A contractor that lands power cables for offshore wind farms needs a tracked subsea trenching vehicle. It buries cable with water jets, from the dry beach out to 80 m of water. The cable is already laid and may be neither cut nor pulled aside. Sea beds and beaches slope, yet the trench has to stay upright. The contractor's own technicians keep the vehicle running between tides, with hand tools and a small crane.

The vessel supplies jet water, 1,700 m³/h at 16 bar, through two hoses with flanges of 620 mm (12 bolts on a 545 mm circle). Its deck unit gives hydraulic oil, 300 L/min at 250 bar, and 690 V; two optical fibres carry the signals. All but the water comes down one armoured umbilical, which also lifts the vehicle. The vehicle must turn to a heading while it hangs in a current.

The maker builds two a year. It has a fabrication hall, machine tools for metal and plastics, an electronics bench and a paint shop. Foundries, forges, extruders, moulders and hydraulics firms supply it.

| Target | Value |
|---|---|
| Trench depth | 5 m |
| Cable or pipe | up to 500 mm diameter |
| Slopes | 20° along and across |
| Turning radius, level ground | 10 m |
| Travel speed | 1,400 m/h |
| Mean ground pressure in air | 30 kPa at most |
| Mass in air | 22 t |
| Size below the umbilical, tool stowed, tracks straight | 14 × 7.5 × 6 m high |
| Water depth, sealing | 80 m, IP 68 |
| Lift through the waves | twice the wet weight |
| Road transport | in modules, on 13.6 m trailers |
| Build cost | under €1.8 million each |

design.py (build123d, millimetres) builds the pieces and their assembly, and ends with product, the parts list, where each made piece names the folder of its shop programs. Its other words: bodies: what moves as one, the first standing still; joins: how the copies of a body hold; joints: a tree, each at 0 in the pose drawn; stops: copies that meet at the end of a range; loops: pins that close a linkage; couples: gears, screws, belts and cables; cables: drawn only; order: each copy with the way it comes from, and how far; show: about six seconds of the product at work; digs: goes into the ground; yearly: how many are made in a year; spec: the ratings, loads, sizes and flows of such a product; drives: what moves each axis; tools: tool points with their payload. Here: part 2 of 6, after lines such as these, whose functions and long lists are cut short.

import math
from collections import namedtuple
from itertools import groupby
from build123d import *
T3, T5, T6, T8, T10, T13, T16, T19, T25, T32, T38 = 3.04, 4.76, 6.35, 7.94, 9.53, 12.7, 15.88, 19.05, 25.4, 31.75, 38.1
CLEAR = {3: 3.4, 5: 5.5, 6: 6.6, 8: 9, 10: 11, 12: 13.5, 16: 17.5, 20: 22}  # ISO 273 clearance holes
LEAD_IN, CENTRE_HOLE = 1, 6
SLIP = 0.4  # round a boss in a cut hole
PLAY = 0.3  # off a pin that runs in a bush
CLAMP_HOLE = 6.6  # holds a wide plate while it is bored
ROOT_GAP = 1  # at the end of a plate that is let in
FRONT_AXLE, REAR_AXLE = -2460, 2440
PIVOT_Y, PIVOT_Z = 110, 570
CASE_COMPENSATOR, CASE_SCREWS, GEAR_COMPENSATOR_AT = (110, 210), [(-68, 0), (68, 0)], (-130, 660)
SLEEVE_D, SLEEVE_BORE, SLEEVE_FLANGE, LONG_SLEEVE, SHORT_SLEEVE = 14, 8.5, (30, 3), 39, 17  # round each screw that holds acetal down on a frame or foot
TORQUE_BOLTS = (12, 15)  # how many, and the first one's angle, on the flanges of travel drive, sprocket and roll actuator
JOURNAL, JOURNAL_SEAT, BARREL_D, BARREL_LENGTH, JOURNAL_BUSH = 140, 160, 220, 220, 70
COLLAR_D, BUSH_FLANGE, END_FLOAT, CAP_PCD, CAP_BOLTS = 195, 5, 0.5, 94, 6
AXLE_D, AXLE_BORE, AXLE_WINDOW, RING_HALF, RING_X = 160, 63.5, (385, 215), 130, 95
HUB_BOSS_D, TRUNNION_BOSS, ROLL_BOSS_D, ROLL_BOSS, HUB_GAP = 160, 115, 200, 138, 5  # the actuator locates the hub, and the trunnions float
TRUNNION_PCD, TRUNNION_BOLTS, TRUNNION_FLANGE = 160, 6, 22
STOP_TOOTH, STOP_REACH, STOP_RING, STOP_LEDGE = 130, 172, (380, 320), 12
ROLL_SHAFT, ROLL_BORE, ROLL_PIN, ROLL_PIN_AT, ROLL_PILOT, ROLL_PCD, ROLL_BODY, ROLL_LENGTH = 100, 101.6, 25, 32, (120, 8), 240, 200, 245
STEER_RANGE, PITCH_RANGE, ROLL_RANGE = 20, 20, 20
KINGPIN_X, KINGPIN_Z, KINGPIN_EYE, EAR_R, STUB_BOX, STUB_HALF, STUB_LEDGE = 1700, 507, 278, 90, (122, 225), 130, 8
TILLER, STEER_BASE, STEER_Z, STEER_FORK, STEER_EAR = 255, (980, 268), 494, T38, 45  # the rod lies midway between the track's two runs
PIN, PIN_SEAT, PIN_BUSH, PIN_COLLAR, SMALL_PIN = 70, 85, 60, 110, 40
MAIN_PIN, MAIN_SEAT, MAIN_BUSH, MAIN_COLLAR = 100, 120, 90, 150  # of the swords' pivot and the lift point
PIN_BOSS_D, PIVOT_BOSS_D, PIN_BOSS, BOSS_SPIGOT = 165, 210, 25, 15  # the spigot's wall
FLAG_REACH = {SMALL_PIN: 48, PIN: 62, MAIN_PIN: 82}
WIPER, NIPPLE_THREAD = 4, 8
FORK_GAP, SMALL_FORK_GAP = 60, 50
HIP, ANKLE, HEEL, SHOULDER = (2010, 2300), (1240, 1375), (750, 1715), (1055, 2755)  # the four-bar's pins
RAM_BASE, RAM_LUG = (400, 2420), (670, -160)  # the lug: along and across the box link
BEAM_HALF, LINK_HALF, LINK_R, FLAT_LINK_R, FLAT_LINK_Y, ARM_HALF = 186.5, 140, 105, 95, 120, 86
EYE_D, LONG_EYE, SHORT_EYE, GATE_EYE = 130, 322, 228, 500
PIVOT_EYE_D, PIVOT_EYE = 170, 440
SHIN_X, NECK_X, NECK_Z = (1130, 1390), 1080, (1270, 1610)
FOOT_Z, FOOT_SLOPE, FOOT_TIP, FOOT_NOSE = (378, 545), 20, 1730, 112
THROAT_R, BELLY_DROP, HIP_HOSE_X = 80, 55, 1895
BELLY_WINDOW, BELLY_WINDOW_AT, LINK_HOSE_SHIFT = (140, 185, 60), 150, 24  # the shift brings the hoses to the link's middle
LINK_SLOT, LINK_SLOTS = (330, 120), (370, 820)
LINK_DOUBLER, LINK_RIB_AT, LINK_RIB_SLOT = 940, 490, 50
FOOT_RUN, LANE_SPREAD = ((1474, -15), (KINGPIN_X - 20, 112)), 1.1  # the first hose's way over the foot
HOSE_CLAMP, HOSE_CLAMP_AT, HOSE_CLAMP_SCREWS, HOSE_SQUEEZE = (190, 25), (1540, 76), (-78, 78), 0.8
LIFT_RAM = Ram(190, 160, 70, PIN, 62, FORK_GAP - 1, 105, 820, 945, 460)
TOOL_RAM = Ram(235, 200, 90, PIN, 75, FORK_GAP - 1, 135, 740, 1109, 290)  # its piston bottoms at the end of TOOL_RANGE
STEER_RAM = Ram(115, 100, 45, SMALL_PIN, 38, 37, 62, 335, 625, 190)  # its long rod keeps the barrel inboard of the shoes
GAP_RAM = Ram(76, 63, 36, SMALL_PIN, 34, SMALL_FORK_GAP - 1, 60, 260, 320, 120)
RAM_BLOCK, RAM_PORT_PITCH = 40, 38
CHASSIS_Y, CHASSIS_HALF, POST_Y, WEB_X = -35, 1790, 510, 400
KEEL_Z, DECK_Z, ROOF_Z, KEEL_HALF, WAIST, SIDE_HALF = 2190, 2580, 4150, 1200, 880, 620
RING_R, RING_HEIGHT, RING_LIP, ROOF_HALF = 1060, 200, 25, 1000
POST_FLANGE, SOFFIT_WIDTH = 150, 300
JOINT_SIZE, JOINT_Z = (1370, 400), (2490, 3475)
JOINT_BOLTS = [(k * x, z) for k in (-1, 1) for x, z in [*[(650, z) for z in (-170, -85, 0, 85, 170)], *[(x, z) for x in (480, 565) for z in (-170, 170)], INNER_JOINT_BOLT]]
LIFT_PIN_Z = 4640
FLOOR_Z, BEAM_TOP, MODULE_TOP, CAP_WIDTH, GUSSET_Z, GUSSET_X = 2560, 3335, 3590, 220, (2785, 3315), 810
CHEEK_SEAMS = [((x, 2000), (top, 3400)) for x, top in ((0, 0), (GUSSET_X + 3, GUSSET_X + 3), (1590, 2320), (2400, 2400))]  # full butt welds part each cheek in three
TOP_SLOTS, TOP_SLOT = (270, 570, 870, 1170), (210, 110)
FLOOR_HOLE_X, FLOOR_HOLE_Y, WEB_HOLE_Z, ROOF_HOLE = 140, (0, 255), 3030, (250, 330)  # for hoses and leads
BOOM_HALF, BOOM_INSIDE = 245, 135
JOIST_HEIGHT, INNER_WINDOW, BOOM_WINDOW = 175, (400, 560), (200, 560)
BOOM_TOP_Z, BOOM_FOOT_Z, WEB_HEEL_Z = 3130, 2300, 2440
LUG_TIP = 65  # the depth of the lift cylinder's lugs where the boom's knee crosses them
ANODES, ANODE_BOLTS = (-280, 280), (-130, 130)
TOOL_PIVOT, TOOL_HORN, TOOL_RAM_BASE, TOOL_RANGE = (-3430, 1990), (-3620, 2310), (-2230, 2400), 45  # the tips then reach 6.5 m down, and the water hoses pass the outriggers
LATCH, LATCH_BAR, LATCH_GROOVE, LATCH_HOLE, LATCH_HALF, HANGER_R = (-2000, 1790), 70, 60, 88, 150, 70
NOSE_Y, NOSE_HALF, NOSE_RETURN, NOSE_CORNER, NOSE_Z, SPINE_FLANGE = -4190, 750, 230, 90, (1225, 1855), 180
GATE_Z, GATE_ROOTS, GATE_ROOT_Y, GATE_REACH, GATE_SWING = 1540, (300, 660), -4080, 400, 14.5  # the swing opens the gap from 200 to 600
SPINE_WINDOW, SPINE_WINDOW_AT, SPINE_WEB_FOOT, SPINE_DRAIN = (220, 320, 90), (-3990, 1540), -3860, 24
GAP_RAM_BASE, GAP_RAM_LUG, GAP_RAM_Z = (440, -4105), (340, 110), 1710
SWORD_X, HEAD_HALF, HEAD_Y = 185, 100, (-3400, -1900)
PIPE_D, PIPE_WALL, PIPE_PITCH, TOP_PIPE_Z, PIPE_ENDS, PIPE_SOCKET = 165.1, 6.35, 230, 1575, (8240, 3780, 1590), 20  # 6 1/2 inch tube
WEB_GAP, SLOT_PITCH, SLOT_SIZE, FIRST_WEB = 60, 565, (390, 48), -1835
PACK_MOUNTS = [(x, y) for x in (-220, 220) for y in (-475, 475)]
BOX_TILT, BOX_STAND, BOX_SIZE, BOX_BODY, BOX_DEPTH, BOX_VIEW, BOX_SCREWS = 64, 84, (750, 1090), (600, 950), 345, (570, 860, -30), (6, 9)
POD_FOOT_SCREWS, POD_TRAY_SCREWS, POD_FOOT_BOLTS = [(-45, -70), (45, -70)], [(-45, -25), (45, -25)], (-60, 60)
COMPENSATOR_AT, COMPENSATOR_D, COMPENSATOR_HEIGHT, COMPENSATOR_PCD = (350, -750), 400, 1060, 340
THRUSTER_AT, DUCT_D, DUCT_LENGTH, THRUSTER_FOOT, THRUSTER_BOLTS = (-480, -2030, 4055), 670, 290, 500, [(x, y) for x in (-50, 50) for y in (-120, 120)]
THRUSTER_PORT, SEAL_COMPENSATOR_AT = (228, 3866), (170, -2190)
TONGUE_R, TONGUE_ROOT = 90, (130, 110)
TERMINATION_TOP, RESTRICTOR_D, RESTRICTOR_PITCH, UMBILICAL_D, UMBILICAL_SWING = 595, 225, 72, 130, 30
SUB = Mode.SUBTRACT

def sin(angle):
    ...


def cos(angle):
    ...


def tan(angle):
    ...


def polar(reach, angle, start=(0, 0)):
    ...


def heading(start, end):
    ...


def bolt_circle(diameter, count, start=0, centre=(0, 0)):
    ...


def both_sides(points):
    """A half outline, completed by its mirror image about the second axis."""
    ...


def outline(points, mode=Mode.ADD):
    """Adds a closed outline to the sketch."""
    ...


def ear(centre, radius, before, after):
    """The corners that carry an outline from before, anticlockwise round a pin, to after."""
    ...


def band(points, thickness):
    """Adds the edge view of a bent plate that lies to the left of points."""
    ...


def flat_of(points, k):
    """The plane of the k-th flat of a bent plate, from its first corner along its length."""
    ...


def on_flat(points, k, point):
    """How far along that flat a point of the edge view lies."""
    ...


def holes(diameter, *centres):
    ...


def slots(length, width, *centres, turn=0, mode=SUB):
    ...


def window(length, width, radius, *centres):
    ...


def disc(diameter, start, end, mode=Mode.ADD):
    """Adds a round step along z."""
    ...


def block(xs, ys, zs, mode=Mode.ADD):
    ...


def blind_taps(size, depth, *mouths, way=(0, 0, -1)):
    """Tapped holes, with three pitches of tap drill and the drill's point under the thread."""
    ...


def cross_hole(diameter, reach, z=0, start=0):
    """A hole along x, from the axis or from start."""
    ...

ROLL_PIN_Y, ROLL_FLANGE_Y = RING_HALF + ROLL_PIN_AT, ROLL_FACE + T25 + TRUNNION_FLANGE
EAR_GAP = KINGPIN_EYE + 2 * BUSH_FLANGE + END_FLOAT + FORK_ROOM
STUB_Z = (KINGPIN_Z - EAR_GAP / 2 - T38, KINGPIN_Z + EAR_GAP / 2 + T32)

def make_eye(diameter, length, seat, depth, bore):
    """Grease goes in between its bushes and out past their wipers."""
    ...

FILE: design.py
def make_pitch_stop():
    """One lies on each side of the pitch arm, whose teeth meet its flanks."""
    with BuildPart() as part:
        with BuildSketch():
            flank = [polar(STOP_TOOTH / 2, -PITCH_RANGE, polar(reach, 90 - PITCH_RANGE)) for reach in (70, STOP_REACH)]
            half = [*flank, (STOP_RING[0] / 2 - STOP_LEDGE, flank[1][1])]
            outline([*half, *[(x, -y) for x, y in reversed(half)]])
            holes(BARREL_D + 4, (0, 0))
        extrude(amount=T38 / 2, both=True)
    return part.part


def make_hub_ring():
    with BuildPart() as part:
        with BuildSketch():
            RectangleRounded(2 * RING_HALF, 300, 12)
            holes(BARREL_D + SLIP, (0, 0))
        extrude(amount=T19 / 2, both=True)
    return part.part


def make_stop_ring():
    """The hub's inboard ring: the stops are welded on it, and its notch on the roll boss."""
    with BuildPart() as part:
        with BuildSketch():
            RectangleRounded(*STOP_RING, 12)
            holes(BARREL_D + SLIP, (0, 0))
            window(2 * RING_HALF, 116, 5, (2 * RING_HALF, 0))
        extrude(amount=T25 / 2, both=True)
    return part.part


def make_hub_plate():
    """Stands between the rings, under a boss."""
    with BuildPart() as part:
        with BuildSketch():
            Rectangle(2 * RING_X - T19, 220)
        extrude(amount=T19 / 2, both=True)
    return part.part


def boss_section(diameter, length, seat, floor):
    """floor: the corners that lead from the bottom of the seat to the boss's root."""
    inside, rim = seat / 2, diameter / 2
    outline([*floor, (rim, 0), (rim, length - LEAD_IN), (rim - LEAD_IN, length), (inside + LEAD_IN, length), (inside, length - LEAD_IN)])


def make_trunnion_boss():
    with BuildPart() as part:
        with BuildSketch(Plane.XZ):
            boss_section(HUB_BOSS_D, TRUNNION_BOSS, MAIN_SEAT, [(MAIN_SEAT / 2, 0)])
        revolve(axis=Axis.Z)
        cross_hole(NIPPLE_THREAD, 100, TRUNNION_BOSS - MAIN_BUSH - 5)
    return part.part


def make_roll_boss():
    """It runs on the roll trunnion. The actuator's shaft is loose in its bore and slides on the upright pin, so the track's load passes it by."""
    with BuildPart() as part:
        with BuildSketch(Plane.XZ):
            floor = ROLL_BOSS - JOURNAL_BUSH - 2
            boss_section(ROLL_BOSS_D, ROLL_BOSS, JOURNAL_SEAT, [(JOURNAL_SEAT / 2, floor), (ROLL_BORE / 2, floor), (ROLL_BORE / 2, 0)])
        revolve(axis=Axis.Z)
        cross_hole(ROLL_PIN, ROLL_BOSS_D, ROLL_PIN_AT, -ROLL_BOSS_D)
        cross_hole(NIPPLE_THREAD, ROLL_BOSS_D, ROLL_BOSS - JOURNAL_BUSH - 10)
    return part.part


def make_roll_pin():
    with BuildPart() as part:
        disc(ROLL_PIN + 0.02, -ROLL_BOSS_D / 2, ROLL_BOSS_D / 2)
        chamfer(part.edges().filter_by(GeomType.CIRCLE), 1.5)
    return part.part


def make_roll_actuator():
    """From its flange along z; its x points up, to the valve block."""
    with BuildPart() as part:
        disc(ROLL_PILOT[0] - 0.1, 1 - ROLL_PILOT[1], 0)
        disc(ROLL_PCD + 36, 0, 25)
        disc(ROLL_BODY, 25, ROLL_LENGTH)
        block((0, ROLL_BODY / 2 + RAM_BLOCK), (-40, 40), (ROLL_LENGTH - 3.5 * RAM_PORT_PITCH, ROLL_LENGTH))
        disc(ROLL_SHAFT + 0.1, -20, ROLL_LENGTH - 20, SUB)
        disc(ROLL_SHAFT + 30.1, 29.9, 60.1, SUB)
        with Locations(*bolt_circle(ROLL_PCD, *TORQUE_BOLTS)):
            disc(CLEAR[16], 0, 25, SUB)
    return part.part


def make_roll_shaft():
    with BuildPart() as part:
        disc(ROLL_SHAFT - 0.05, RING_HALF + 5 - ROLL_FLANGE_Y, ROLL_LENGTH - 21)
        chamfer(part.edges().sort_by(Axis.Z)[0], 2)
        disc(ROLL_SHAFT + 30, 30, 60)
        cross_hole(ROLL_PIN + 0.1, 100, ROLL_PIN_Y - ROLL_FLANGE_Y, -100)
    return part.part


def trunnion_section(diameter, bush, pcd, inside):
    """Through its bulkhead to the far end of its bush; inside: the corners that close the section."""
    rim, flange, end = (diameter - PLAY) / 2, pcd / 2 + 18, -(T25 + HUB_GAP + BUSH_FLANGE + bush)
    outline([(inside[-1][0], end), (rim - 1.5, end), (rim, end + 3), (rim, 0), (flange, 0), (flange, TRUNNION_FLANGE - LEAD_IN), (flange - LEAD_IN, TRUNNION_FLANGE), *inside])


def make_trunnion():
    """A bump on the pitch stop puts 370 kN on each trunnion."""
    with BuildPart() as part:
        with BuildSketch(Plane.XZ):
            trunnion_section(MAIN_PIN, MAIN_BUSH, TRUNNION_PCD, [(0, TRUNNION_FLANGE)])
        revolve(axis=Axis.Z)
        with Locations(*bolt_circle(TRUNNION_PCD, TRUNNION_BOLTS)):
            disc(CLEAR[16], 0, TRUNNION_FLANGE, SUB)
    return part.part


def make_roll_trunnion():
    """Hollow, for the actuator's shaft; the actuator's bolts clamp it to the bulkhead."""
    with BuildPart() as part:
        with BuildSketch(Plane.XZ):
            pilot, floor = ROLL_PILOT[0] / 2, TRUNNION_FLANGE - ROLL_PILOT[1]
            trunnion_section(JOURNAL, JOURNAL_BUSH, ROLL_PCD, [(pilot, TRUNNION_FLANGE), (pilot, floor), (ROLL_BORE / 2, floor)])
        revolve(axis=Axis.Z)
        with Locations(*bolt_circle(ROLL_PCD, *TORQUE_BOLTS)):
            disc(CLEAR[16], 0, TRUNNION_FLANGE, SUB)
    return part.part


def make_tiller_plate():
    """Reaches round the foot's tip to the steer rod."""
    with BuildPart() as part:
        with BuildSketch():
            near, far = STUB_BOX
            outline([(near, STUB_HALF), (far, STUB_HALF), *ear((0, TILLER), STEER_EAR, (far, 235, 40), (102, 195, 30))])
            pin_hole((0, TILLER), 0, SMALL_PIN)
        extrude(amount=T25 / 2, both=True)
    return part.part


def ear_outline():
    """The ears are the top and bottom of the box that holds the stub axle; a bump on the pitch stop puts 450 kN on each."""
    (near, far), half = STUB_BOX, STUB_HALF + STUB_LEDGE
    outline([(far, half), *ear((0, 0), EAR_R, (near, half), (near, -half)), (far, -half)])


def make_upper_ear():
    with BuildPart() as part:
        with BuildSketch():
            ear_outline()
            pin_hole((0, 0), 0, MAIN_PIN)
        extrude(amount=T32 / 2, both=True)
    return part.part


def make_lower_ear():
    """The leg stands on it."""
    with BuildPart() as part:
        with BuildSketch():
            ear_outline()
            holes(MAIN_PIN, (0, 0))
        extrude(amount=T38 / 2, both=True)
    return part.part


def make_stub_side():
    with BuildPart() as part:
        with BuildSketch():
            Rectangle(STUB_BOX[1] - STUB_BOX[0], EAR_GAP)
        extrude(amount=T19 / 2, both=True)
    return part.part


def make_axle_plate():
    with BuildPart() as part:
        with BuildSketch():
            Rectangle(2 * (STUB_HALF - T19), EAR_GAP)
        extrude(amount=T25 / 2, both=True)
    return part.part


def make_axle_saddle():
    """Closes the box, and is welded through to the axle."""
    with BuildPart() as part:
        with BuildSketch():
            outline(both_sides([(STUB_HALF + STUB_LEDGE, z, 8) for z in STUB_Z]))
            holes(AXLE_D + SLIP, (0, PIVOT_Z))
            holes(32, (0, STUB_Z[0] + T38 + 16))
        extrude(amount=T25 / 2, both=True)
    return part.part


# ---------------------------------------------------------------- pins and cylinders
def pin_section(diameter, grip, head=22):
    """From above the face that its flag lies on, to 4 past the far cheek."""
    rim = (diameter - PLAY) / 2
    outline([(0, CENTRE_HOLE - grip - 4), (CENTRE_HOLE * tan(30), -grip - 4), (rim - 1.5, -grip - 4), (rim, -grip - 1), (rim, head - 2), (rim - 2, head), (0, head)])


LEG_GRIP, SHORT_GRIP, CLEVIS_GRIP, SMALL_GRIP = 2 * (BEAM_HALF + PIN_BOSS), 2 * (FLAT_LINK_Y + T25 + PIN_BOSS), FORK_GAP + 2 * T25, SMALL_FORK_GAP + 2 * T25
GATE_HALF = GATE_EYE / 2 + BUSH_FLANGE + 1
GATE_GRIP = 2 * (GATE_HALF + T25)
PIVOT_GRIP, LIFT_GRIP = 2 * (BOOM_HALF + PIN_BOSS), 2 * (FLAT_LINK_Y + T38)
KINGPIN_GRIP, STEER_GRIP = STUB_Z[1] - STUB_Z[0], STEER_FORK + 2 * T25
BETWEEN_CHEEKS = BEAM_HALF - T19


def make_leg_pin():
    with BuildPart() as part:
        with BuildSketch(Plane.XZ):
            pin_section(PIN, LEG_GRIP)
        revolve(axis=Axis.Z)
    return part.part


def make_short_pin():
    with BuildPart() as part:
        with BuildSketch(Plane.XZ):
            pin_section(PIN, SHORT_GRIP)
        revolve(axis=Axis.Z)
    return part.part


def make_clevis_pin():
    with BuildPart() as part:
        with BuildSketch(Plane.XZ):
            pin_section(PIN, CLEVIS_GRIP)
        revolve(axis=Axis.Z)
    return part.part


def make_gate_pin():
    with BuildPart() as part:
        with BuildSketch(Plane.XZ):
            pin_section(PIN, GATE_GRIP)
        revolve(axis=Axis.Z)
    return part.part

def make_small_pin():
    with BuildPart() as part:
        with BuildSketch(Plane.XZ):
            pin_section(SMALL_PIN, SMALL_GRIP)
        revolve(axis=Axis.Z)
    return part.part


def make_steer_pin():
    with BuildPart() as part:
        with BuildSketch(Plane.XZ):
            pin_section(SMALL_PIN, STEER_GRIP)
        revolve(axis=Axis.Z)
    return part.part


def make_kingpin():  # its head is low, to pass under the shoes
    with BuildPart() as part:
        with BuildSketch(Plane.XZ):
            pin_section(MAIN_PIN, KINGPIN_GRIP, 16)
        revolve(axis=Axis.Z)
    return part.part


def make_pivot_pin():
    with BuildPart() as part:
        with BuildSketch(Plane.XZ):
            pin_section(MAIN_PIN, PIVOT_GRIP)
        revolve(axis=Axis.Z)
    return part.part


def make_lift_pin():
    """It bears the termination's design load of 900 kN."""
    with BuildPart() as part:
        with BuildSketch(Plane.XZ):
            pin_section(MAIN_PIN, LIFT_GRIP)
        revolve(axis=Axis.Z)
    return part.part


def make_flag(pin, radius):
    with BuildPart() as part:
        with BuildSketch():
            reach = FLAG_REACH[pin]
            outline(ear((0, 0), radius, (reach + 20, 17, 14), (reach + 20, -17, 14)))
            holes(pin, (0, 0))
            holes(CLEAR[12], (reach, 0))
        extrude(amount=T10 / 2, both=True)
    return part.part


def make_pin_flag():
    return make_flag(PIN, 54)


def make_main_flag():
    return make_flag(MAIN_PIN, 68)


def make_small_flag():
    return make_flag(SMALL_PIN, 34)


def pin_hole(centre, tail, pin=PIN):
    """A pin's hole, which is bored in line after welding, and the tapped hole for its flag's bolt."""
    holes(pin, centre)
    holes(12, polar(FLAG_REACH[pin], tail, centre))


def boss_holes(pin, *centres):
    holes(pin + 2 * BOSS_SPIGOT + 1, *centres)


def make_boss(pin, diameter, cheek=T19):
    """Its spigot goes through the cheek; each pair is bored in line after welding."""
    with BuildPart() as part:
        with BuildSketch(Plane.XZ):
            bore, spigot, rim = pin / 2, pin / 2 + BOSS_SPIGOT, diameter / 2
            outline([(bore, -cheek), (spigot - LEAD_IN, -cheek), (spigot, LEAD_IN - cheek), (spigot, 0), (rim, 0), (rim, PIN_BOSS - 3), (rim - 3, PIN_BOSS), (bore + LEAD_IN, PIN_BOSS), (bore, PIN_BOSS - LEAD_IN)])
        revolve(axis=Axis.Z)
        with Locations((FLAG_REACH[pin], 0)):
            disc(12, 0, PIN_BOSS, SUB)
    return part.part


def make_pin_boss():
    return make_boss(PIN, PIN_BOSS_D)


def make_link_boss():
    return make_boss(PIN, PIN_BOSS_D, T25)


def make_pivot_boss():
    return make_boss(MAIN_PIN, PIVOT_BOSS_D)


def make_long_eye():
    return make_eye(EYE_D, LONG_EYE, PIN_SEAT, PIN_BUSH, 76.2)


def make_short_eye():
    return make_eye(EYE_D, SHORT_EYE, PIN_SEAT, PIN_BUSH, 76.2)


def make_pivot_eye():
    return make_eye(PIVOT_EYE_D, PIVOT_EYE, MAIN_SEAT, MAIN_BUSH, 107.95)


def make_kingpin_eye():
    return make_eye(PIVOT_EYE_D, KINGPIN_EYE, MAIN_SEAT, MAIN_BUSH, 107.95)


def ram_eye(ram, way):
    with BuildSketch(Plane.XZ) as eye:
        outline(ear((0, 0), ram.eye, (-way * ram.eye * 0.7, way * ram.neck), (way * ram.eye * 0.7, way * ram.neck)))
        holes(ram.pin, (0, 0))
    return eye.sketch


def make_ram_barrel(ram):
    """From its base pin along z, with the load-holding valve block on its side."""
    with BuildPart() as part:
        extrude(ram_eye(ram, 1), amount=ram.width / 2, both=True)
        disc(ram.barrel, ram.neck, ram.tube)
        disc(ram.barrel + 8, ram.tube - 0.35 * ram.bore, ram.tube - 4)
        block((0, ram.barrel / 2 + RAM_BLOCK), (-ram.bore / 4, ram.bore / 4), (ram.neck + 20, ram.neck + 20 + 3 * RAM_PORT_PITCH))
        disc(ram.bore, ram.neck + 8, ram.tube - 0.15 * ram.bore, SUB)
        disc(ram.rod + 0.1, ram.neck + 8, ram.tube, SUB)
    return part.part


def make_ram_rod(ram):
    """From its eye's pin along -z, with the piston."""
    with BuildPart() as part:
        end = ram.neck + 8 - ram.closed
        extrude(ram_eye(ram, -1), amount=ram.width / 2, both=True)
        disc(ram.rod, end, -ram.neck)
        disc(ram.bore - 0.1, end, end + ram.tube - 0.15 * ram.bore - ram.neck - 8 - ram.stroke)
    return part.part


def make_lift_barrel():
    return make_ram_barrel(LIFT_RAM)


def make_lift_rod():
    return make_ram_rod(LIFT_RAM)


def make_tool_barrel():
    return make_ram_barrel(TOOL_RAM)


def make_tool_rod():
    return make_ram_rod(TOOL_RAM)


def make_steer_barrel():
    return make_ram_barrel(STEER_RAM)


def make_steer_rod():
    return make_ram_rod(STEER_RAM)


def make_gap_barrel():
    return make_ram_barrel(GAP_RAM)


def make_gap_rod():
    return make_ram_rod(GAP_RAM)


# ---------------------------------------------------------------- leg
BOX_LINK, BOX_LINK_WAY = math.dist(HIP, ANKLE), heading(HIP, ANKLE)
FLAT_LINK, FLAT_LINK_WAY = math.dist(SHOULDER, HEEL), heading(SHOULDER, HEEL)
HEEL_FLAG_WAY = FLAT_LINK_WAY + 180  # the pin's flag points up the link, clear of the opened sword's head
RAM_EYE = polar(RAM_LUG[1], BOX_LINK_WAY + 90, polar(RAM_LUG[0], BOX_LINK_WAY, HIP))
WRAP_R = LINK_R - 8 - T13
LINK_INSIDE = BELLY_DROP + WRAP_R - T10
LINK_BACK = [polar(WRAP_R * tan(50) + 20, -80, (-WRAP_R * tan(50), WRAP_R)), (-WRAP_R * tan(50), WRAP_R, WRAP_R), (BOX_LINK + WRAP_R * tan(12), WRAP_R, LINK_R),
             polar(WRAP_R * tan(12) + 15, -24, (BOX_LINK + WRAP_R * tan(12), WRAP_R))]  # it stops short at the ankle, clear of the hoses
BELLY_END = math.sqrt((EYE_D / 2) ** 2 - BELLY_DROP**2)
LINK_BELLY = [(BOX_LINK - BELLY_END, -BELLY_DROP), (BELLY_END, -BELLY_DROP)]
HOSE_CLAMP_WAY = heading(*FOOT_RUN) + 90
HOSE_CLAMP_TAPS = [polar(run, HOSE_CLAMP_WAY, HOSE_CLAMP_AT) for run in HOSE_CLAMP_SCREWS]
FOOT_HEEL, SOLE_END = (SHIN_X[0], FOOT_Z[1]), SHIN_X[0] + (FOOT_Z[1] - FOOT_Z[0]) / tan(FOOT_SLOPE)
SHIN_FRONT = [(SHIN_X[1] - 6, FOOT_Z[1]), (SHIN_X[1] - 6, 1230)]
SHIN_BACK = [(SHIN_X[0] + 6, 1210), (*polar(6 / cos(FOOT_SLOPE), -FOOT_SLOPE, FOOT_HEEL), 55), polar(155, -FOOT_SLOPE, FOOT_HEEL)]
FOOT_SOLE = [SHIN_BACK[-1], polar(-T25 * sin(FOOT_SLOPE), -FOOT_SLOPE, (SOLE_END, FOOT_Z[0]))]
THROAT = [(SHIN_FRONT[0][0], FOOT_Z[1] + 35), (SHIN_FRONT[0][0] + 35, FOOT_Z[1])]
STEER_ARM_TOP = STEER_Z + STEER_FORK / 2
ARM_TOP = [(NECK_X - ROOT_GAP, NECK_Z[1] - 2), (820, 1780)]
ARM_UNDER = [(715, 1630), (NECK_X - ROOT_GAP - 9, NECK_Z[0] + 15)]


def make_link_side():
    with BuildPart() as part:
        with BuildSketch():
            with Locations((BOX_LINK / 2, 0)):
                SlotCenterToCenter(BOX_LINK, 2 * LINK_R)
            holes(EYE_D + SLIP, (0, 0), (BOX_LINK, 0))
        extrude(amount=T13 / 2, both=True)
    return part.part


def make_link_back():
    with BuildPart() as part:
        with BuildSketch():
            band(LINK_BACK, T13)
        extrude(amount=LINK_HALF, both=True)
        with BuildSketch(flat_of(LINK_BACK, 1)):
            slots(*LINK_SLOT, *[(on_flat(LINK_BACK, 1, (run, 0)), 0) for run in LINK_SLOTS], mode=Mode.ADD)
        extrude(amount=T13, mode=SUB)
    return part.part


def make_link_doubler():
    """Makes up for the slots in the back. It is welded through to the sides, and to the back at its ends and round both slots."""
    with BuildPart() as part:
        with BuildSketch():
            with Locations((sum(LINK_SLOTS) / 2, 0)):
                Rectangle(LINK_DOUBLER, 2 * LINK_HALF)
            slots(*LINK_SLOT, *[(run, 0) for run in LINK_SLOTS])
        extrude(amount=T10 / 2, both=True)
    return part.part


def make_link_belly():
    """Closes the box from eye to eye, against the leg's twist; the hoses go in and out by its windows."""
    with BuildPart() as part:
        with BuildSketch():
            band(LINK_BELLY, T19)
        extrude(amount=LINK_HALF, both=True)
        with BuildSketch(flat_of(LINK_BELLY, 0)):
            with Locations(*[(on_flat(LINK_BELLY, 0, (run, 0)), 0) for run in (BELLY_WINDOW_AT, BOX_LINK - BELLY_WINDOW_AT)]):
                RectangleRounded(*BELLY_WINDOW)
        extrude(amount=T19, mode=SUB)
    return part.part


def make_link_rib():
    """Takes the cylinder's push from the lugs to the link's sides; the hoses pass through it."""
    with BuildPart() as part:
        with BuildSketch():
            Rectangle(LINK_INSIDE, 2 * LINK_HALF)
            slots(BELLY_WINDOW[1], LINK_RIB_SLOT, (0, 0), turn=90)
        extrude(amount=T13 / 2, both=True)
    return part.part


def make_link_lug():
    with BuildPart() as part:
        with BuildSketch():
            outline(ear(RAM_LUG, 82, (RAM_LUG[0] - 240, -BELLY_DROP - T19), (RAM_LUG[0] + 160, -BELLY_DROP - T19)))
            pin_hole(RAM_LUG, 5)
        extrude(amount=T25 / 2, both=True)
    return part.part


def make_flat_link():
    with BuildPart() as part:
        with BuildSketch():
            with Locations((FLAT_LINK / 2, 0)):
                SlotCenterToCenter(FLAT_LINK, 2 * FLAT_LINK_R)
            holes(EYE_D + SLIP, (0, 0))
            boss_holes(PIN, (FLAT_LINK, 0))
        extrude(amount=T25 / 2, both=True)
    return part.part


def make_knuckle_cheek():
    with BuildPart() as part:
        with BuildSketch():
            inner, outer = SHIN_X
            outline([(*FOOT_HEEL, 60), (SOLE_END, FOOT_Z[0]), (FOOT_TIP, FOOT_Z[0]), (FOOT_TIP, FOOT_Z[1]), (outer, FOOT_Z[1], THROAT_R), (outer, 1460, 130),
                     (1190, 1570), (NECK_X + 25, NECK_Z[1] + 10), (NECK_X - 10, NECK_Z[1] + 10), (NECK_X - 45, 1415), (NECK_X - 10, NECK_Z[0] - 10), (inner, 1120)])
            boss_holes(PIN, ANKLE)
        extrude(amount=T19 / 2, both=True)
    return part.part


def make_shin_front():
    with BuildPart() as part:
        with BuildSketch():
            band(SHIN_FRONT, T16)
        extrude(amount=BETWEEN_CHEEKS, both=True)
        with BuildSketch(flat_of(SHIN_FRONT, 0)):
            with Locations((on_flat(SHIN_FRONT, 0, (0, 900)), 0)):
                SlotOverall(400, 190)
        extrude(amount=T16, mode=SUB)
    return part.part


def make_shin_back():
    with BuildPart() as part:
        with BuildSketch():
            band(SHIN_BACK, T16)
        extrude(amount=BETWEEN_CHEEKS, both=True)
        with BuildSketch(flat_of(SHIN_BACK, 0)):
            slots(240, 140, (160, 0), mode=Mode.ADD)
        extrude(amount=T16, mode=SUB)
    return part.part


def make_shin_lip():
    with BuildPart() as part:
        with BuildSketch():
            Rectangle(45, 2 * BETWEEN_CHEEKS)
        extrude(amount=T10 / 2, both=True)
    return part.part


def sole_at(z):
    """Where the foot's sloping underside has that height."""
    return SHIN_X[0] + (FOOT_Z[1] - z) / tan(FOOT_SLOPE)


def foot_outline(start):
    """Its nose holds the kingpin's eye."""
    outline([(start, -BETWEEN_CHEEKS), *ear((KINGPIN_X, 0), FOOT_NOSE, (FOOT_TIP, -BETWEEN_CHEEKS), (FOOT_TIP, BETWEEN_CHEEKS)), (start, BETWEEN_CHEEKS)])
    holes(PIVOT_EYE_D + SLIP, (KINGPIN_X, 0))


def make_foot_top():  # runs on under the shin to its back
    with BuildPart() as part:
        with BuildSketch():
            start = sole_at(FOOT_Z[1] - T25 - T16 / cos(FOOT_SLOPE))
            foot_outline(start)
            holes(40, (start + 70, 0))
            holes(8, *HOSE_CLAMP_TAPS)
        extrude(amount=T25 / 2, both=True)
    return part.part


def make_hose_clamp():
    """Squeezes the track's lines on to the foot, so that they draw on their loops in the track frame and can't rise into the shoes."""
    with BuildPart() as part:
        with BuildSketch():
            end, shoulder = HOSE_CLAMP[0] / 2, HOSE_CLAMP_SCREWS[1] - SLEEVE_FLANGE[0] / 2 - 1
            outline([(-end, 0), (end, 0), (end, SHORT_SLEEVE), (shoulder, SHORT_SLEEVE), (0, LONG_SLEEVE), (-end, LONG_SLEEVE)])  # low where the shoes pass
            for line in TRACK_LINES:
                offset = Vector(FOOT_RUN[0]) + Vector(0, LANE_SPREAD * line.lane) - Vector(HOSE_CLAMP_AT)
                holes(1.5 * line.d, (offset.dot(Vector(polar(1, HOSE_CLAMP_WAY))), line.d / 4 - HOSE_SQUEEZE))
        extrude(amount=HOSE_CLAMP[1] / 2, both=True)
        with Locations(Plane.ZX.offset(LONG_SLEEVE)):
            with Locations(*[(0, run) for run in HOSE_CLAMP_SCREWS]):
                Hole((SLEEVE_D + 0.5) / 2)
    return part.part


def make_foot_sole():
    with BuildPart() as part:
        with BuildSketch():
            band(FOOT_SOLE, T25)
        extrude(amount=BETWEEN_CHEEKS, both=True)
    return part.part


def make_throat_plate():
    """Spreads the shin's thrust round the foot's inside corner. A bump on the pitch stop bends the foot here with 85 kNm and twists it with 135."""
    with BuildPart() as part:
        with BuildSketch():
            band(THROAT, T13)
        extrude(amount=BETWEEN_CHEEKS, both=True)
    return part.part


def make_shin_wall():  # props the foot's top under the shin's front
    with BuildPart() as part:
        with BuildSketch():
            foot, top = FOOT_Z[1] - (SHIN_FRONT[0][0] - T19 - SHIN_X[0]) * tan(FOOT_SLOPE) + T25 / cos(FOOT_SLOPE), FOOT_Z[1] - T25
            outline(both_sides([(BETWEEN_CHEEKS - 12, foot), (BETWEEN_CHEEKS, foot + 12), (BETWEEN_CHEEKS, top)]))
        extrude(amount=T19 / 2, both=True)
    return part.part


def make_toe_sole():
    with BuildPart() as part:
        with BuildSketch():
            foot_outline(SOLE_END)
        extrude(amount=T25 / 2, both=True)
    return part.part


def make_toe_plate():  # one on each side of the eye; the foot drains through its cut corner
    with BuildPart() as part:
        with BuildSketch():
            eye, foot, top = PIVOT_EYE_D / 2, FOOT_Z[0] + T25, FOOT_Z[1] - T25
            outline([(eye, foot), (BETWEEN_CHEEKS - 18, foot), (BETWEEN_CHEEKS, foot + 18), (BETWEEN_CHEEKS, top), (eye, top)])
        extrude(amount=T19 / 2, both=True)
    return part.part


def make_neck_plate():
    with BuildPart() as part:
        with BuildSketch():
            Rectangle(2 * BETWEEN_CHEEKS, NECK_Z[1] - NECK_Z[0])
        extrude(amount=T38 / 2, both=True)
    return part.part


def make_arm_cheek():
    with BuildPart() as part:
        with BuildSketch():
            outline(ear(HEEL, 100, (NECK_X, NECK_Z[1] + 10), (NECK_X, NECK_Z[0])))
            holes(EYE_D + SLIP, HEEL)
        extrude(amount=T19 / 2, both=True)
    return part.part


def make_arm_top():
    with BuildPart() as part:
        with BuildSketch():
            band(ARM_TOP, T16)
        extrude(amount=ARM_HALF, both=True)
        with BuildSketch(flat_of(ARM_TOP, 0)):
            slots(240, 80, (math.dist(*ARM_TOP) / 2, 0), mode=Mode.ADD)
        extrude(amount=T16, mode=SUB)
    return part.part


def make_arm_under():
    with BuildPart() as part:
        with BuildSketch():
            band(ARM_UNDER, T10)
        extrude(amount=ARM_HALF, both=True)
    return part.part


def make_steer_arm():  # holds the steer cylinder's base inboard of the heel, where no shoe reaches
    with BuildPart() as part:
        with BuildSketch():
            root, x, edge = sole_at(STEER_ARM_TOP), STEER_BASE[0], STEER_BASE[1] - STEER_EAR - 5
            outline([(root, -60), (root, BEAM_HALF), (x + 75, BEAM_HALF, 30), (x + 45, edge), (x - 70, edge, 10), (x - 85, 100, 20), (x + 80, 10, 200)])
        extrude(amount=STEER_FORK / 2, both=True)
    return part.part


def make_steer_gusset():  # between the arm and the heel
    with BuildPart() as part:
        with BuildSketch():
            x, z = polar(70, -FOOT_SLOPE, FOOT_HEEL)
            outline([(SHIN_X[0] - 60, STEER_ARM_TOP), (x, STEER_ARM_TOP), (x, z), (*FOOT_HEEL, 60), (SHIN_X[0], 600), (SHIN_X[0] - 20, 600)])
        extrude(amount=T19 / 2, both=True)
    return part.part


def make_steer_lug():  # one lies on each face of the arm
    with BuildPart() as part:
        with BuildSketch():
            outline(ear(STEER_BASE, STEER_EAR, (STEER_BASE[0] + 60, 110, 10), (STEER_BASE[0] - 68, 110, 10)))
            pin_hole(STEER_BASE, 270, SMALL_PIN)
        extrude(amount=T25 / 2, both=True)
    return part.part


# ---------------------------------------------------------------- centre chassis
WEB_IN, WEB_OUT, BAY = WEB_X - T13 / 2, WEB_X + T13 / 2, POST_Y - T10 / 2
POST_FACE, CHASSIS_END, DECK_TOP = POST_Y + T10 / 2, CHASSIS_HALF - T25, DECK_Z + T10
POST_EDGE = [(860, 3940), (805, 3860, 110), (805, 3500, 45), (WAIST, 3400, 35), (WAIST, KEEL_Z)]
ARCH_TOP = [(ROOF_HALF, ROOF_Z), (1130, ROOF_Z, 150), (1670, 3600, 100), (CHASSIS_END, 3600)]
ARCH_UNDER = [(CHASSIS_END, 3345), (1520, 3345, 70), (1120, 3790, 70), (POST_FACE, 3790)]
RAMP_TOP, RAMP_WINDOW = 2385, (400, 580)  # the keel floods and drains through the window
KEEL_RAMP = [(CHASSIS_END - T6 * sin(heading((KEEL_HALF, KEEL_Z), (CHASSIS_END, RAMP_TOP))), RAMP_TOP), (KEEL_HALF, KEEL_Z)]
RING_END = math.degrees(math.acos((WEB_OUT + 0.5) / (RING_R - T8)))
RING = [polar(RING_R, -RING_END), (RING_R / cos(RING_END), 0, RING_R), polar(RING_R, RING_END)]
LIFT_LUG_Y, CROWN_IN = FLAT_LINK_Y + T38 / 2, WEB_X - T19 / 2


def make_chassis_frame():
    with BuildPart() as part:
        with BuildSketch():
            outline([(0, KEEL_Z), *POST_EDGE[::-1], (890, 3985), (890, ROOF_Z), (0, ROOF_Z), (0, 3815), (250, 3815, 80), (600, 3355, 80), (600, DECK_TOP, 40), (0, DECK_TOP)])
            holes(170, (200, 2385))
        extrude(amount=T10 / 2, both=True)
    return part.part


def make_post_flange():
    with BuildPart() as part:
        with BuildSketch():
            band(POST_EDGE, T10)
        extrude(amount=POST_FLANGE / 2, both=True)
    return part.part


def make_keel_plate():
    with BuildPart() as part:
        with BuildSketch():
            outline([(0, -KEEL_HALF), (SIDE_HALF, -KEEL_HALF), (WAIST + 40, -830), (WAIST + 40, 830), (SIDE_HALF, KEEL_HALF), (0, KEEL_HALF)])
            slots(540, 260, (200, -850), (200, 0), (200, 850), turn=90)  # free flooding
        extrude(amount=T6 / 2, both=True)
    return part.part


def make_keel_ramp():
    with BuildPart() as part:
        with BuildSketch():
            band(KEEL_RAMP, T6)
        extrude(amount=SIDE_HALF, both=True)
        with BuildSketch(flat_of(KEEL_RAMP, 0)):
            with Locations((math.dist(*KEEL_RAMP) / 2, 0)):
                RectangleRounded(*RAMP_WINDOW, 80)
        extrude(amount=T6, mode=SUB)
    return part.part


def make_girder_middle():
    with BuildPart() as part:
        with BuildSketch():
            outline(both_sides([(BAY, KEEL_Z), (BAY, DECK_Z)]))
        extrude(amount=T10 / 2, both=True)
    return part.part


def make_girder_end():
    with BuildPart() as part:
        with BuildSketch():
            outline([(POST_FACE, KEEL_Z), *KEEL_RAMP[::-1], (CHASSIS_END, KEEL_RAMP[0][1] + 5), (CHASSIS_END, DECK_Z), (POST_FACE, DECK_Z)])
        extrude(amount=T10 / 2, both=True)
    return part.part


def make_deck_middle():
    with BuildPart() as part:
        with BuildSketch():
            notch = POST_Y - POST_FLANGE / 2 - 1
            outline(both_sides([(WAIST, -BAY), (WAIST, -notch), (WAIST + 40, -notch), (WAIST + 40, notch), (WAIST, notch), (WAIST, BAY)]))
            holes(8, *[(x, k * POD_FOOT_Y) for x in POD_FOOT_BOLTS for k in (-1, 1)])
            window(200, 720, 80, (-250, 0), (250, 0))
        extrude(amount=T10 / 2, both=True)
    return part.part


def make_deck_end():
    with BuildPart() as part:
        with BuildSketch():
            notch = POST_Y + POST_FLANGE / 2 + 1
            outline(both_sides([(WAIST, POST_FACE), (WAIST, notch), (WAIST + 40, notch), (WAIST + 40, 830), (SIDE_HALF, 1300), (SIDE_HALF, CHASSIS_END)]))
            holes(8, *[p for k in (-1, 1) for p in bolt_circle(COMPENSATOR_PCD, 4, 45, (k * COMPENSATOR_AT[0], -COMPENSATOR_AT[1]))])
            window(640, 660, 100, (0, 1340))
        extrude(amount=T10 / 2, both=True)
    return part.part


def make_arch_web():
    with BuildPart() as part:
        with BuildSketch():
            outline([(POST_FACE, ROOF_Z), *ARCH_TOP[1:], *ARCH_UNDER])
        extrude(amount=T10 / 2, both=True)
    return part.part


def make_arch_soffit():
    with BuildPart() as part:
        with BuildSketch():
            band(ARCH_UNDER, T8)
        extrude(amount=SOFFIT_WIDTH / 2, both=True)
    return part.part


def make_crown_web():
    with BuildPart() as part:
        with BuildSketch():
            outline(both_sides([(BAY, 3815), (BAY, ROOF_Z)]))
            slots(260, 150, (-280, 3980), (280, 3980))
        extrude(amount=T19 / 2, both=True)
    return part.part


def make_rear_web():
    with BuildPart() as part:
        with BuildSketch():
            top = ARCH_UNDER[0][1] - T8
            outline([(850, DECK_TOP), (CHASSIS_END, DECK_TOP), (CHASSIS_END, top), (850, top)])
            slots(680, 340, (1350, 3010))
        extrude(amount=T6 / 2, both=True)
    return part.part


def make_roof_half():
    with BuildPart() as part:
        with BuildSketch():
            Circle(RING_R + RING_LIP)
            Rectangle(2 * SIDE_HALF, 2 * ROOF_HALF)
            with Locations((0, ROOF_HALF / 2)):
                Rectangle(3 * RING_R, ROOF_HALF, mode=Mode.INTERSECT)
            window(380, 300, 60, (-720, 260), (720, 260))
            window(520, 300, 80, (0, 760))
            holes(200, *both_sides([ROOF_HOLE]))  # for the umbilical's hoses and leads
        extrude(amount=T10 / 2, both=True)
    return part.part


def make_roof_slope():
    with BuildPart() as part:
        with BuildSketch():
            band(ARCH_TOP, T6)
        extrude(amount=SIDE_HALF, both=True)
        with BuildSketch(flat_of(ARCH_TOP, 1)):
            with Locations((590, 0)):
                SlotOverall(700, 200, rotation=90)
        extrude(amount=T6, mode=SUB)
    return part.part


def make_ring_band():
    with BuildPart() as part:
        with BuildSketch():
            band(RING, T8)
        extrude(amount=RING_HEIGHT / 2, both=True)
    return part.part


def make_lift_beam():
    with BuildPart() as part:
        with BuildSketch():
            outline(both_sides([(CROWN_IN, 3850), (CROWN_IN, ROOF_Z)]))
        extrude(amount=T25 / 2, both=True)
    return part.part


def make_lift_lug():
    with BuildPart() as part:
        with BuildSketch():
            outline(ear((0, LIFT_PIN_Z), 95, (290, ROOF_Z + T10), (-290, ROOF_Z + T10)))
            pin_hole((0, LIFT_PIN_Z), 270, MAIN_PIN)
            holes(CLAMP_HOLE, *both_sides([(70, LIFT_PIN_Z - 160), (150, ROOF_Z + 80)]))
        extrude(amount=T38 / 2, both=True)
    return part.part


TONGUE_FLANK = heading((0, 0), TONGUE_ROOT) - math.degrees(math.acos(TONGUE_R / math.hypot(*TONGUE_ROOT))) - UMBILICAL_SWING
SWING_STOP = [polar(55, TONGUE_FLANK + 90, polar(TONGUE_R, TONGUE_FLANK, (0, LIFT_PIN_Z))), (272, ROOF_Z + T10)]


def make_swing_stop():
    """Closes the lift point's side; the termination's tongue comes to rest on its top edge."""
    with BuildPart() as part:
        with BuildSketch():
            band(SWING_STOP, T13)
        extrude(amount=FLAT_LINK_Y, both=True)
    return part.part


def make_pack_bearer():
    with BuildPart() as part:
        with BuildSketch():
            Rectangle(2 * BAY, 90)
            holes(CLEAR[12], *[(x, 0) for x, y in PACK_MOUNTS if y > 0])
        extrude(amount=T13 / 2, both=True)
    return part.part


def joint_outline(hole):
    RectangleRounded(*JOINT_SIZE, 20)
    slots(740, 210, (0, -50))
    holes(hole, *JOINT_BOLTS)


def make_joint_flange():
    with BuildPart() as part:
        with BuildSketch():
            joint_outline(CLEAR[20])
        extrude(amount=T25 / 2, both=True)
    return part.part


def make_tapped_flange():
    with BuildPart() as part:
        with BuildSketch():
            joint_outline(20)
        extrude(amount=T25 / 2, both=True)
    return part.part


# ---------------------------------------------------------------- front and rear beams
FRONT_JOINT, REAR_JOINT = CHASSIS_Y - CHASSIS_HALF - T25, CHASSIS_Y + CHASSIS_HALF + T25
FRONT_FACE, REAR_FACE = FRONT_AXLE - BEAM_HALF, REAR_AXLE + BEAM_HALF
BEAM_INSIDE, LUG_Y = BEAM_HALF - T13, [k * (FORK_GAP + T25) / 2 for k in (-1, 1)]
BROW = (FRONT_FACE - 10, MODULE_TOP)
CHIN = polar(890, 180 + BOX_TILT, BROW)
FRONT_EDGE = [(-3165, 2680), (*CHIN, 60), (*BROW, 130), (FRONT_JOINT, MODULE_TOP)]
OUTRIGGER_TOP = [(2112, 2410), (2112, 2555, 40), (GUSSET_X, BEAM_TOP - 8, 40), (WEB_OUT, BEAM_TOP - 8)]
OUTRIGGER_UNDER = [(866, 2804), (960, 2875, 45), (1120, 2875, 45), (1335, 2647, 60), (1775, 2460, 60), (OUTRIGGER_TOP[0][0] - T10 - ROOT_GAP, 2460)]
OUTRIGGER_SOFFIT = [(WEB_OUT, FLOOR_Z), (625, FLOOR_Z, 40), (675, 2760, 60), (850, 2790)]
BOOM_TOP = [(-3500, 2140), (FRONT_FACE - 120, 2995)]
BOOM_UNDER = [(FRONT_FACE - 12, BOOM_FOOT_Z + 5), (-3095, 1875, 35), (-3290, 1865)]


def outrigger_outline(length):
    outline([(WEB_OUT, 2480), (520, 2480), (640, 2555), (690, 2745, 90), (880, 2775, 130), (1030, 2640, 110), (1320, 2640, 300),
             *ear(HIP, 118, (1850, 2415, 160), (2120, 2560)), (GUSSET_X + 3, BEAM_TOP), (WEB_OUT, BEAM_TOP)])
    boss_holes(PIN, HIP, SHOULDER)
    outline([*CHEEK_SEAMS[length], *reversed(CHEEK_SEAMS[length + 1])], Mode.INTERSECT)


def make_front_root():
    with BuildPart() as part:
        with BuildSketch():
            outrigger_outline(0)
        extrude(amount=T19 / 2, both=True)
    return part.part


def make_front_cheek():
    with BuildPart() as part:
        with BuildSketch():
            outrigger_outline(1)
        extrude(amount=T19 / 2, both=True)
    return part.part


def make_rear_root():
    with BuildPart() as part:
        with BuildSketch():
            outrigger_outline(0)
            holes(190, (605, 3010))
        extrude(amount=T19 / 2, both=True)
    return part.part


def make_rear_cheek():
    with BuildPart() as part:
        with BuildSketch():
            outrigger_outline(1)
            holes(190, (1600, 2690))
        extrude(amount=T19 / 2, both=True)
    return part.part


def make_hip_cheek():
    with BuildPart() as part:
        with BuildSketch():
            outrigger_outline(2)
        extrude(amount=T19 / 2, both=True)
    return part.part


def make_outrigger_top():
    with BuildPart() as part:
        with BuildSketch():
            band(OUTRIGGER_TOP, T10)
        extrude(amount=BETWEEN_CHEEKS, both=True)
        with BuildSketch(flat_of(OUTRIGGER_TOP, 1)):
            with Locations(*[(run, 0) for run in TOP_SLOTS]):
                SlotOverall(*TOP_SLOT)
        extrude(amount=T10, mode=SUB)
    return part.part

def make_outrigger_under():  # closes the box over the links
    with BuildPart() as part:
        with BuildSketch():
            band(OUTRIGGER_UNDER, T10)
        extrude(amount=BETWEEN_CHEEKS, both=True)
        with BuildSketch(flat_of(OUTRIGGER_UNDER, 4)):
            slots(230, 110, (on_flat(OUTRIGGER_UNDER, 4, (HIP_HOSE_X, 0)), 0), turn=90, mode=Mode.ADD)
        extrude(amount=T10, mode=SUB)
    return part.part


def make_outrigger_soffit():
    with BuildPart() as part:
        with BuildSketch():
            band(OUTRIGGER_SOFFIT, T10)
        extrude(amount=BETWEEN_CHEEKS, both=True)
    return part.part


def make_ram_lug():
    with BuildPart() as part:
        with BuildSketch():
            outline([*ear(RAM_BASE, 82, (200, FLOOR_Z), (RAM_BASE[0] + 84, 2490)), (570, FLOOR_Z)])
            pin_hole(RAM_BASE, 200)
        extrude(amount=T25 / 2, both=True)
    return part.part


def make_cross_joist():  # over the lift cylinders' lugs
    with BuildPart() as part:
        with BuildSketch():
            Rectangle(2 * WEB_IN, JOIST_HEIGHT, align=(Align.CENTER, Align.MIN))
        extrude(amount=T13 / 2, both=True)
    return part.part


def make_long_joist():  # over the tool cylinder's lugs
    with BuildPart() as part:
        with BuildSketch():
            front = FRONT_AXLE + BEAM_HALF
            outline([(front, 0), (FRONT_JOINT, 0), (FRONT_JOINT, JOIST_HEIGHT - 65), (front, JOIST_HEIGHT)])
        extrude(amount=T13 / 2, both=True)
    return part.part


def make_front_web():
    with BuildPart() as part:
        with BuildSketch():
            outline([*FRONT_EDGE, (FRONT_JOINT, 2350), (FRONT_JOINT - 60, 2350), (FRONT_AXLE + BEAM_HALF + 40, FLOOR_Z), (FRONT_FACE + T13, FLOOR_Z), (FRONT_FACE + T13, WEB_HEEL_Z)])
            outline([(-2750, 2880, 15), (-2900, 2880, 15), (-2750, 3210, 12)], SUB)
            holes(240, (FRONT_AXLE, WEB_HOLE_Z))
        extrude(amount=T13 / 2, both=True)
    return part.part


def make_tail_web():
    with BuildPart() as part:
        with BuildSketch():
            outline([(REAR_JOINT, MODULE_TOP), (REAR_JOINT, 2350), (REAR_JOINT + 60, 2350), (REAR_AXLE - BEAM_HALF - 40, FLOOR_Z), (REAR_FACE, FLOOR_Z), (REAR_FACE, MODULE_TOP)])
            holes(240, (REAR_AXLE, WEB_HOLE_Z))
        extrude(amount=T13 / 2, both=True)
    return part.part


def make_front_cap():
    with BuildPart() as part:
        with BuildSketch():
            band(FRONT_EDGE, T10)
        extrude(amount=CAP_WIDTH / 2, both=True)
    return part.part


def make_front_roof():
    with BuildPart() as part:
        with BuildSketch():
            outline(both_sides([(WEB_X - CAP_WIDTH / 2, FRONT_FACE + 75), (WEB_X - CAP_WIDTH / 2, FRONT_JOINT)]))
            slots(170, 90, (THRUSTER_PORT[0], THRUSTER_AT[1]), turn=90)
            holes(6, *shifted(CASE_SCREWS, SEAL_COMPENSATOR_AT))
        extrude(amount=T10 / 2, both=True)
    return part.part


def make_tail_roof():
    with BuildPart() as part:
        with BuildSketch():
            outline(both_sides([(SIDE_HALF, REAR_JOINT), (SIDE_HALF, REAR_FACE)]))
            window(640, 300, 80, (0, REAR_JOINT + 230))
        extrude(amount=T10 / 2, both=True)
    return part.part


def make_beam_floor():
    with BuildPart() as part:
        with BuildSketch():
            outline(both_sides([(WEB_IN, T13 - BEAM_HALF), (WEB_IN, FRONT_JOINT - FRONT_AXLE)]))
            holes(12, *[(x, 400 + y) for x in ANODES for y in ANODE_BOLTS])
            slots(100, 56, *[(k * FLOOR_HOLE_X, y) for k in (-1, 1) for y in FLOOR_HOLE_Y])
        extrude(amount=T13 / 2, both=True)
    return part.part


def diaphragm_outline(foot, opening):
    outline(both_sides([*foot, (WEB_IN, MODULE_TOP - 30)]))
    window(*opening, 80, (0, 3060))


def make_inner_diaphragm():
    with BuildPart() as part:
        with BuildSketch():
            outline(both_sides([(WEB_IN, FLOOR_Z + T13), (WEB_IN, MODULE_TOP)]))
            window(*INNER_WINDOW, 80, (0, 3040))
        extrude(amount=T13 / 2, both=True)
    return part.part


def make_boom_diaphragm():
    with BuildPart() as part:
        with BuildSketch():
            diaphragm_outline([(BOOM_INSIDE, FLOOR_Z), (BOOM_INSIDE, BOOM_FOOT_Z - 5), (BOOM_HALF + 20, BOOM_FOOT_Z - 5), (WEB_IN, WEB_HEEL_Z + 10)], BOOM_WINDOW)
        extrude(amount=T13 / 2, both=True)
    return part.part


def make_tail_diaphragm():
    with BuildPart() as part:
        with BuildSketch():
            diaphragm_outline([(WEB_IN, FLOOR_Z)], INNER_WINDOW)
        extrude(amount=T13 / 2, both=True)
    return part.part


def make_front_upstand():
    with BuildPart() as part:
        with BuildSketch():
            outline([(WEB_OUT, BEAM_TOP), (GUSSET_X - 20, BEAM_TOP), (675, 3440, 80), (655, MODULE_TOP - 15), (WEB_X + CAP_WIDTH / 2 + 5, MODULE_TOP - 15), (WEB_X + CAP_WIDTH / 2 + 5, 3510), (WEB_OUT, 3510)])
        extrude(amount=T13 / 2, both=True)
    return part.part


def make_square_upstand():
    with BuildPart() as part:
        with BuildSketch():
            outline([(WEB_OUT, BEAM_TOP), (GUSSET_X - 60, BEAM_TOP), (GUSSET_X - 60, MODULE_TOP - 10), (SIDE_HALF, MODULE_TOP), (WEB_OUT, MODULE_TOP)])
        extrude(amount=T13 / 2, both=True)
    return part.part


def gusset_outline(reach, length):
    outline([(WEB_OUT, BEAM_HALF), (reach, BEAM_HALF), (reach, BEAM_HALF + 12), (WEB_OUT + 90, BEAM_HALF + length), (WEB_OUT, BEAM_HALF + length)])


def make_long_gusset():
    with BuildPart() as part:
        with BuildSketch():
            gusset_outline(GUSSET_X, 385)
        extrude(amount=T10 / 2, both=True)
    return part.part


def make_short_gusset():
    with BuildPart() as part:
        with BuildSketch():
            gusset_outline(GUSSET_X, 135)
        extrude(amount=T10 / 2, both=True)
    return part.part


def make_floor_gusset():
    with BuildPart() as part:
        with BuildSketch():
            gusset_outline(SIDE_HALF, 265)
        extrude(amount=T10 / 2, both=True)
    return part.part


BOOM_SIDE = [(FRONT_FACE, BOOM_TOP_Z), *ear(TOOL_PIVOT, 142, (FRONT_FACE - 15, BOOM_TOP_Z), (-3100, 1862)), (FRONT_FACE, BOOM_FOOT_Z)]


def make_boom_inner():
    """Closes the boom's box, and stops short of the pivot's eye."""
    with BuildPart() as part:
        with BuildSketch():
            outline(BOOM_SIDE)
            window(600, 600, 100, (TOOL_PIVOT[0] - 180, TOOL_PIVOT[1] - 180))
            holes(380, (-2950, 2430))
        extrude(amount=T8 / 2, both=True)
    return part.part


def make_boom_outer():
    with BuildPart() as part:
        with BuildSketch():
            outline(BOOM_SIDE)
            boss_holes(MAIN_PIN, TOOL_PIVOT)
        extrude(amount=T19 / 2, both=True)
    return part.part


BOOM_BETWEEN = BOOM_HALF - T19 - BOOM_INSIDE - T8


def make_boom_top():
    with BuildPart() as part:
        with BuildSketch():
            band(BOOM_TOP, T10)
        extrude(amount=BOOM_BETWEEN / 2, both=True)
        with BuildSketch(flat_of(BOOM_TOP, 0)):
            with Locations((110, 0), (310, 0)):
                SlotOverall(150, 44)
        extrude(amount=T10, mode=SUB)
    return part.part


def make_boom_under():
    with BuildPart() as part:
        with BuildSketch():
            band(BOOM_UNDER, T10)
        extrude(amount=BOOM_BETWEEN / 2, both=True)
    return part.part


def make_boom_web():
    """Carries the boom's outer plate on through the beam, from diaphragm to diaphragm; it straddles the cross joists, and the legs' hoses pass over it."""
    with BuildPart() as part:
        with BuildSketch():
            floor = FLOOR_Z + T13
            outline([(-BEAM_INSIDE, floor), (BEAM_INSIDE, floor), (BEAM_INSIDE, WEB_HOLE_Z - 80), (-100, WEB_HOLE_Z, 120), (15 - BEAM_INSIDE, BOOM_TOP_Z + 10), (-BEAM_INSIDE, BOOM_TOP_Z + 10)])
            with Locations(*[(y, floor) for y in LUG_Y]):
                Rectangle(T13 + SLIP, 2 * JOIST_HEIGHT, mode=SUB)
        extrude(amount=T16 / 2, both=True)
    return part.part


def make_boom_knee():
    """The same under the floor, behind the boom's foot; it straddles the tips of the lift cylinder's lugs."""
    with BuildPart() as part:
        with BuildSketch():
            outline([(-BEAM_INSIDE, BOOM_FOOT_Z), (LUG_Y[1] + 20, FLOOR_Z - 2 * LUG_TIP, 100), (BEAM_INSIDE, FLOOR_Z - 25), (BEAM_INSIDE, FLOOR_Z), (-BEAM_INSIDE, FLOOR_Z)])
            with Locations(*[(y, FLOOR_Z) for y in LUG_Y]):
                Rectangle(T25 + SLIP, 2 * LUG_TIP, mode=SUB)
        extrude(amount=T19 / 2, both=True)
    return part.part


def make_boom_wing():
    with BuildPart() as part:
        with BuildSketch():
            outline([(BOOM_HALF, FRONT_FACE), (WEB_IN, FRONT_FACE), (WEB_IN, -2900), (BOOM_HALF, -2900)])
        extrude(amount=T13 / 2, both=True)
    return part.part


def make_tool_ram_lug():
    with BuildPart() as part:
        with BuildSketch():
            tip = FRONT_AXLE + LUG_Y[1] - T13 / 2
            outline([(tip, FLOOR_Z), (tip, FLOOR_Z - 25), *ear(TOOL_RAM_BASE, 82, (TOOL_RAM_BASE[0] - 92, 2512, 45), (FRONT_JOINT, FLOOR_Z - 22)), (FRONT_JOINT, FLOOR_Z)])
            pin_hole(TOOL_RAM_BASE, 30)
        extrude(amount=T25 / 2, both=True)
    return part.part


def make_latch_hanger():
    """With the gap closed, each sword's eye is round the latch bar. At 3 g the flooded swords, 380 kNm, hang on it with 135 kN each."""
    with BuildPart() as part:
        with BuildSketch():
            outline(ear(LATCH, HANGER_R, (LATCH[0] - 60, FLOOR_Z), (LATCH[0] + 60, FLOOR_Z)))
            holes(LATCH_BAR + SLIP, LATCH)
        extrude(amount=T13 / 2, both=True)
    return part.part


def make_latch_web():
    with BuildPart() as part:
        with BuildSketch():
            outline(both_sides([(FORK_HALF, LATCH[1] + 90), (FORK_HALF, TOOL_RAM_BASE[1])]))
        extrude(amount=T6 / 2, both=True)
    return part.part


def make_latch_bar():
    """Its cones lead the eyes on. When the cylinder yields or is let go they settle in its grooves, and the gap cannot open until it lifts them again."""
    with BuildPart() as part:
        with BuildSketch(Plane.XZ):
            rim, root, inner = LATCH_BAR / 2, LATCH_GROOVE / 2, SWORD_X - HEAD_HALF - 4
            outer = inner + T25 + 8
            half = [(rim, inner), (root, inner), (root, outer), (rim, outer), (rim, outer + 10), (rim - 12, LATCH_HALF)]
            outline([(0, -LATCH_HALF), *[(r, -z) for r, z in reversed(half)], *half, (0, LATCH_HALF)])
        revolve(axis=Axis.Z)
    return part.part


def make_box_post():
    with BuildPart() as part:
        disc(60, 0, BOX_STAND)
        blind_taps(12, 25, (0, 0, BOX_STAND))
    return part.part


THRUSTER_PAD_Z = THRUSTER_AT[2] - 190


def make_thruster_leg():
    with BuildPart() as part:
        with BuildSketch():
            outline(both_sides([(170, MODULE_TOP + T10), (85, THRUSTER_PAD_Z - T19)]))
        extrude(amount=T13 / 2, both=True)
    return part.part


def make_thruster_pad():
    with BuildPart() as part:
        with BuildSketch():
            RectangleRounded(170, 300, 20)
            holes(16, *THRUSTER_BOLTS)
        extrude(amount=T19 / 2, both=True)
    return part.part


# ---------------------------------------------------------------- jet tool
NOSE = [(-NOSE_HALF, NOSE_Y + NOSE_RETURN), (-NOSE_HALF, NOSE_Y, NOSE_CORNER), (NOSE_HALF, NOSE_Y, NOSE_CORNER), (NOSE_HALF, NOSE_Y + NOSE_RETURN)]
NOSE_BACK, SPINE_HALF, FORK_HALF = NOSE_Y + T10, FORK_GAP / 2 + T32, FORK_GAP / 2 + T25
SPINE_TOP = [(NOSE_Y - 1, NOSE_Z[1] + 5), (-4030, 1930, 300), (-3730, 2185, 100), (-3665, 2185)]
HORN_ROOT = [(y, SPINE_TOP[-1][1]) for y in (-3400, SPINE_TOP[-1][0] + 5)]
SPINE_WEB_AT = (SPINE_WEB_FOOT, GATE_Z - GATE_HALF)
SPINE_WEB_LENGTH = math.sqrt(math.dist(SPINE_WEB_AT, TOOL_PIVOT) ** 2 - (PIVOT_EYE_D / 2 + T19) ** 2)
SPINE_WEB_WAY = heading(SPINE_WEB_AT, TOOL_PIVOT) - heading((0, 0), (SPINE_WEB_LENGTH, PIVOT_EYE_D / 2 + T19))
GATE_WAY = 90 + GATE_SWING
GATE_TIPS = [polar(GATE_REACH, GATE_WAY, (x, GATE_ROOT_Y)) for x in GATE_ROOTS]
GAP_RAM_EYE = polar(GAP_RAM_LUG[1], GATE_WAY + 90, polar(GAP_RAM_LUG[0], GATE_WAY, (GATE_ROOTS[1], GATE_ROOT_Y)))
GATE_D, HEAD_Z = 118, (GATE_Z - GATE_HALF, GATE_Z + GATE_HALF)
PIPE_Z = [TOP_PIPE_Z - k * PIPE_PITCH for k in range(3)]
PIPE_START, HEAD_INSIDE, HEAD_FACE = HEAD_Y[1] - PIPE_SOCKET, HEAD_HALF - T13, SWORD_X + HEAD_HALF
HEAD_TOP = [(HEAD_Y[1], 1685), (-2550, 1685, 35), (-2740, HEAD_Z[1], 35), (HEAD_Y[0] + T13, HEAD_Z[1])]
HEAD_UNDER = [(HEAD_Y[0] + T13, HEAD_Z[0]), (-3130, HEAD_Z[0], 35), (-2690, 1005, 35), (HEAD_Y[1], 1005)]
WEB_HEIGHT = PIPE_PITCH - 2 * math.sqrt((PIPE_D / 2) ** 2 - WEB_GAP**2)
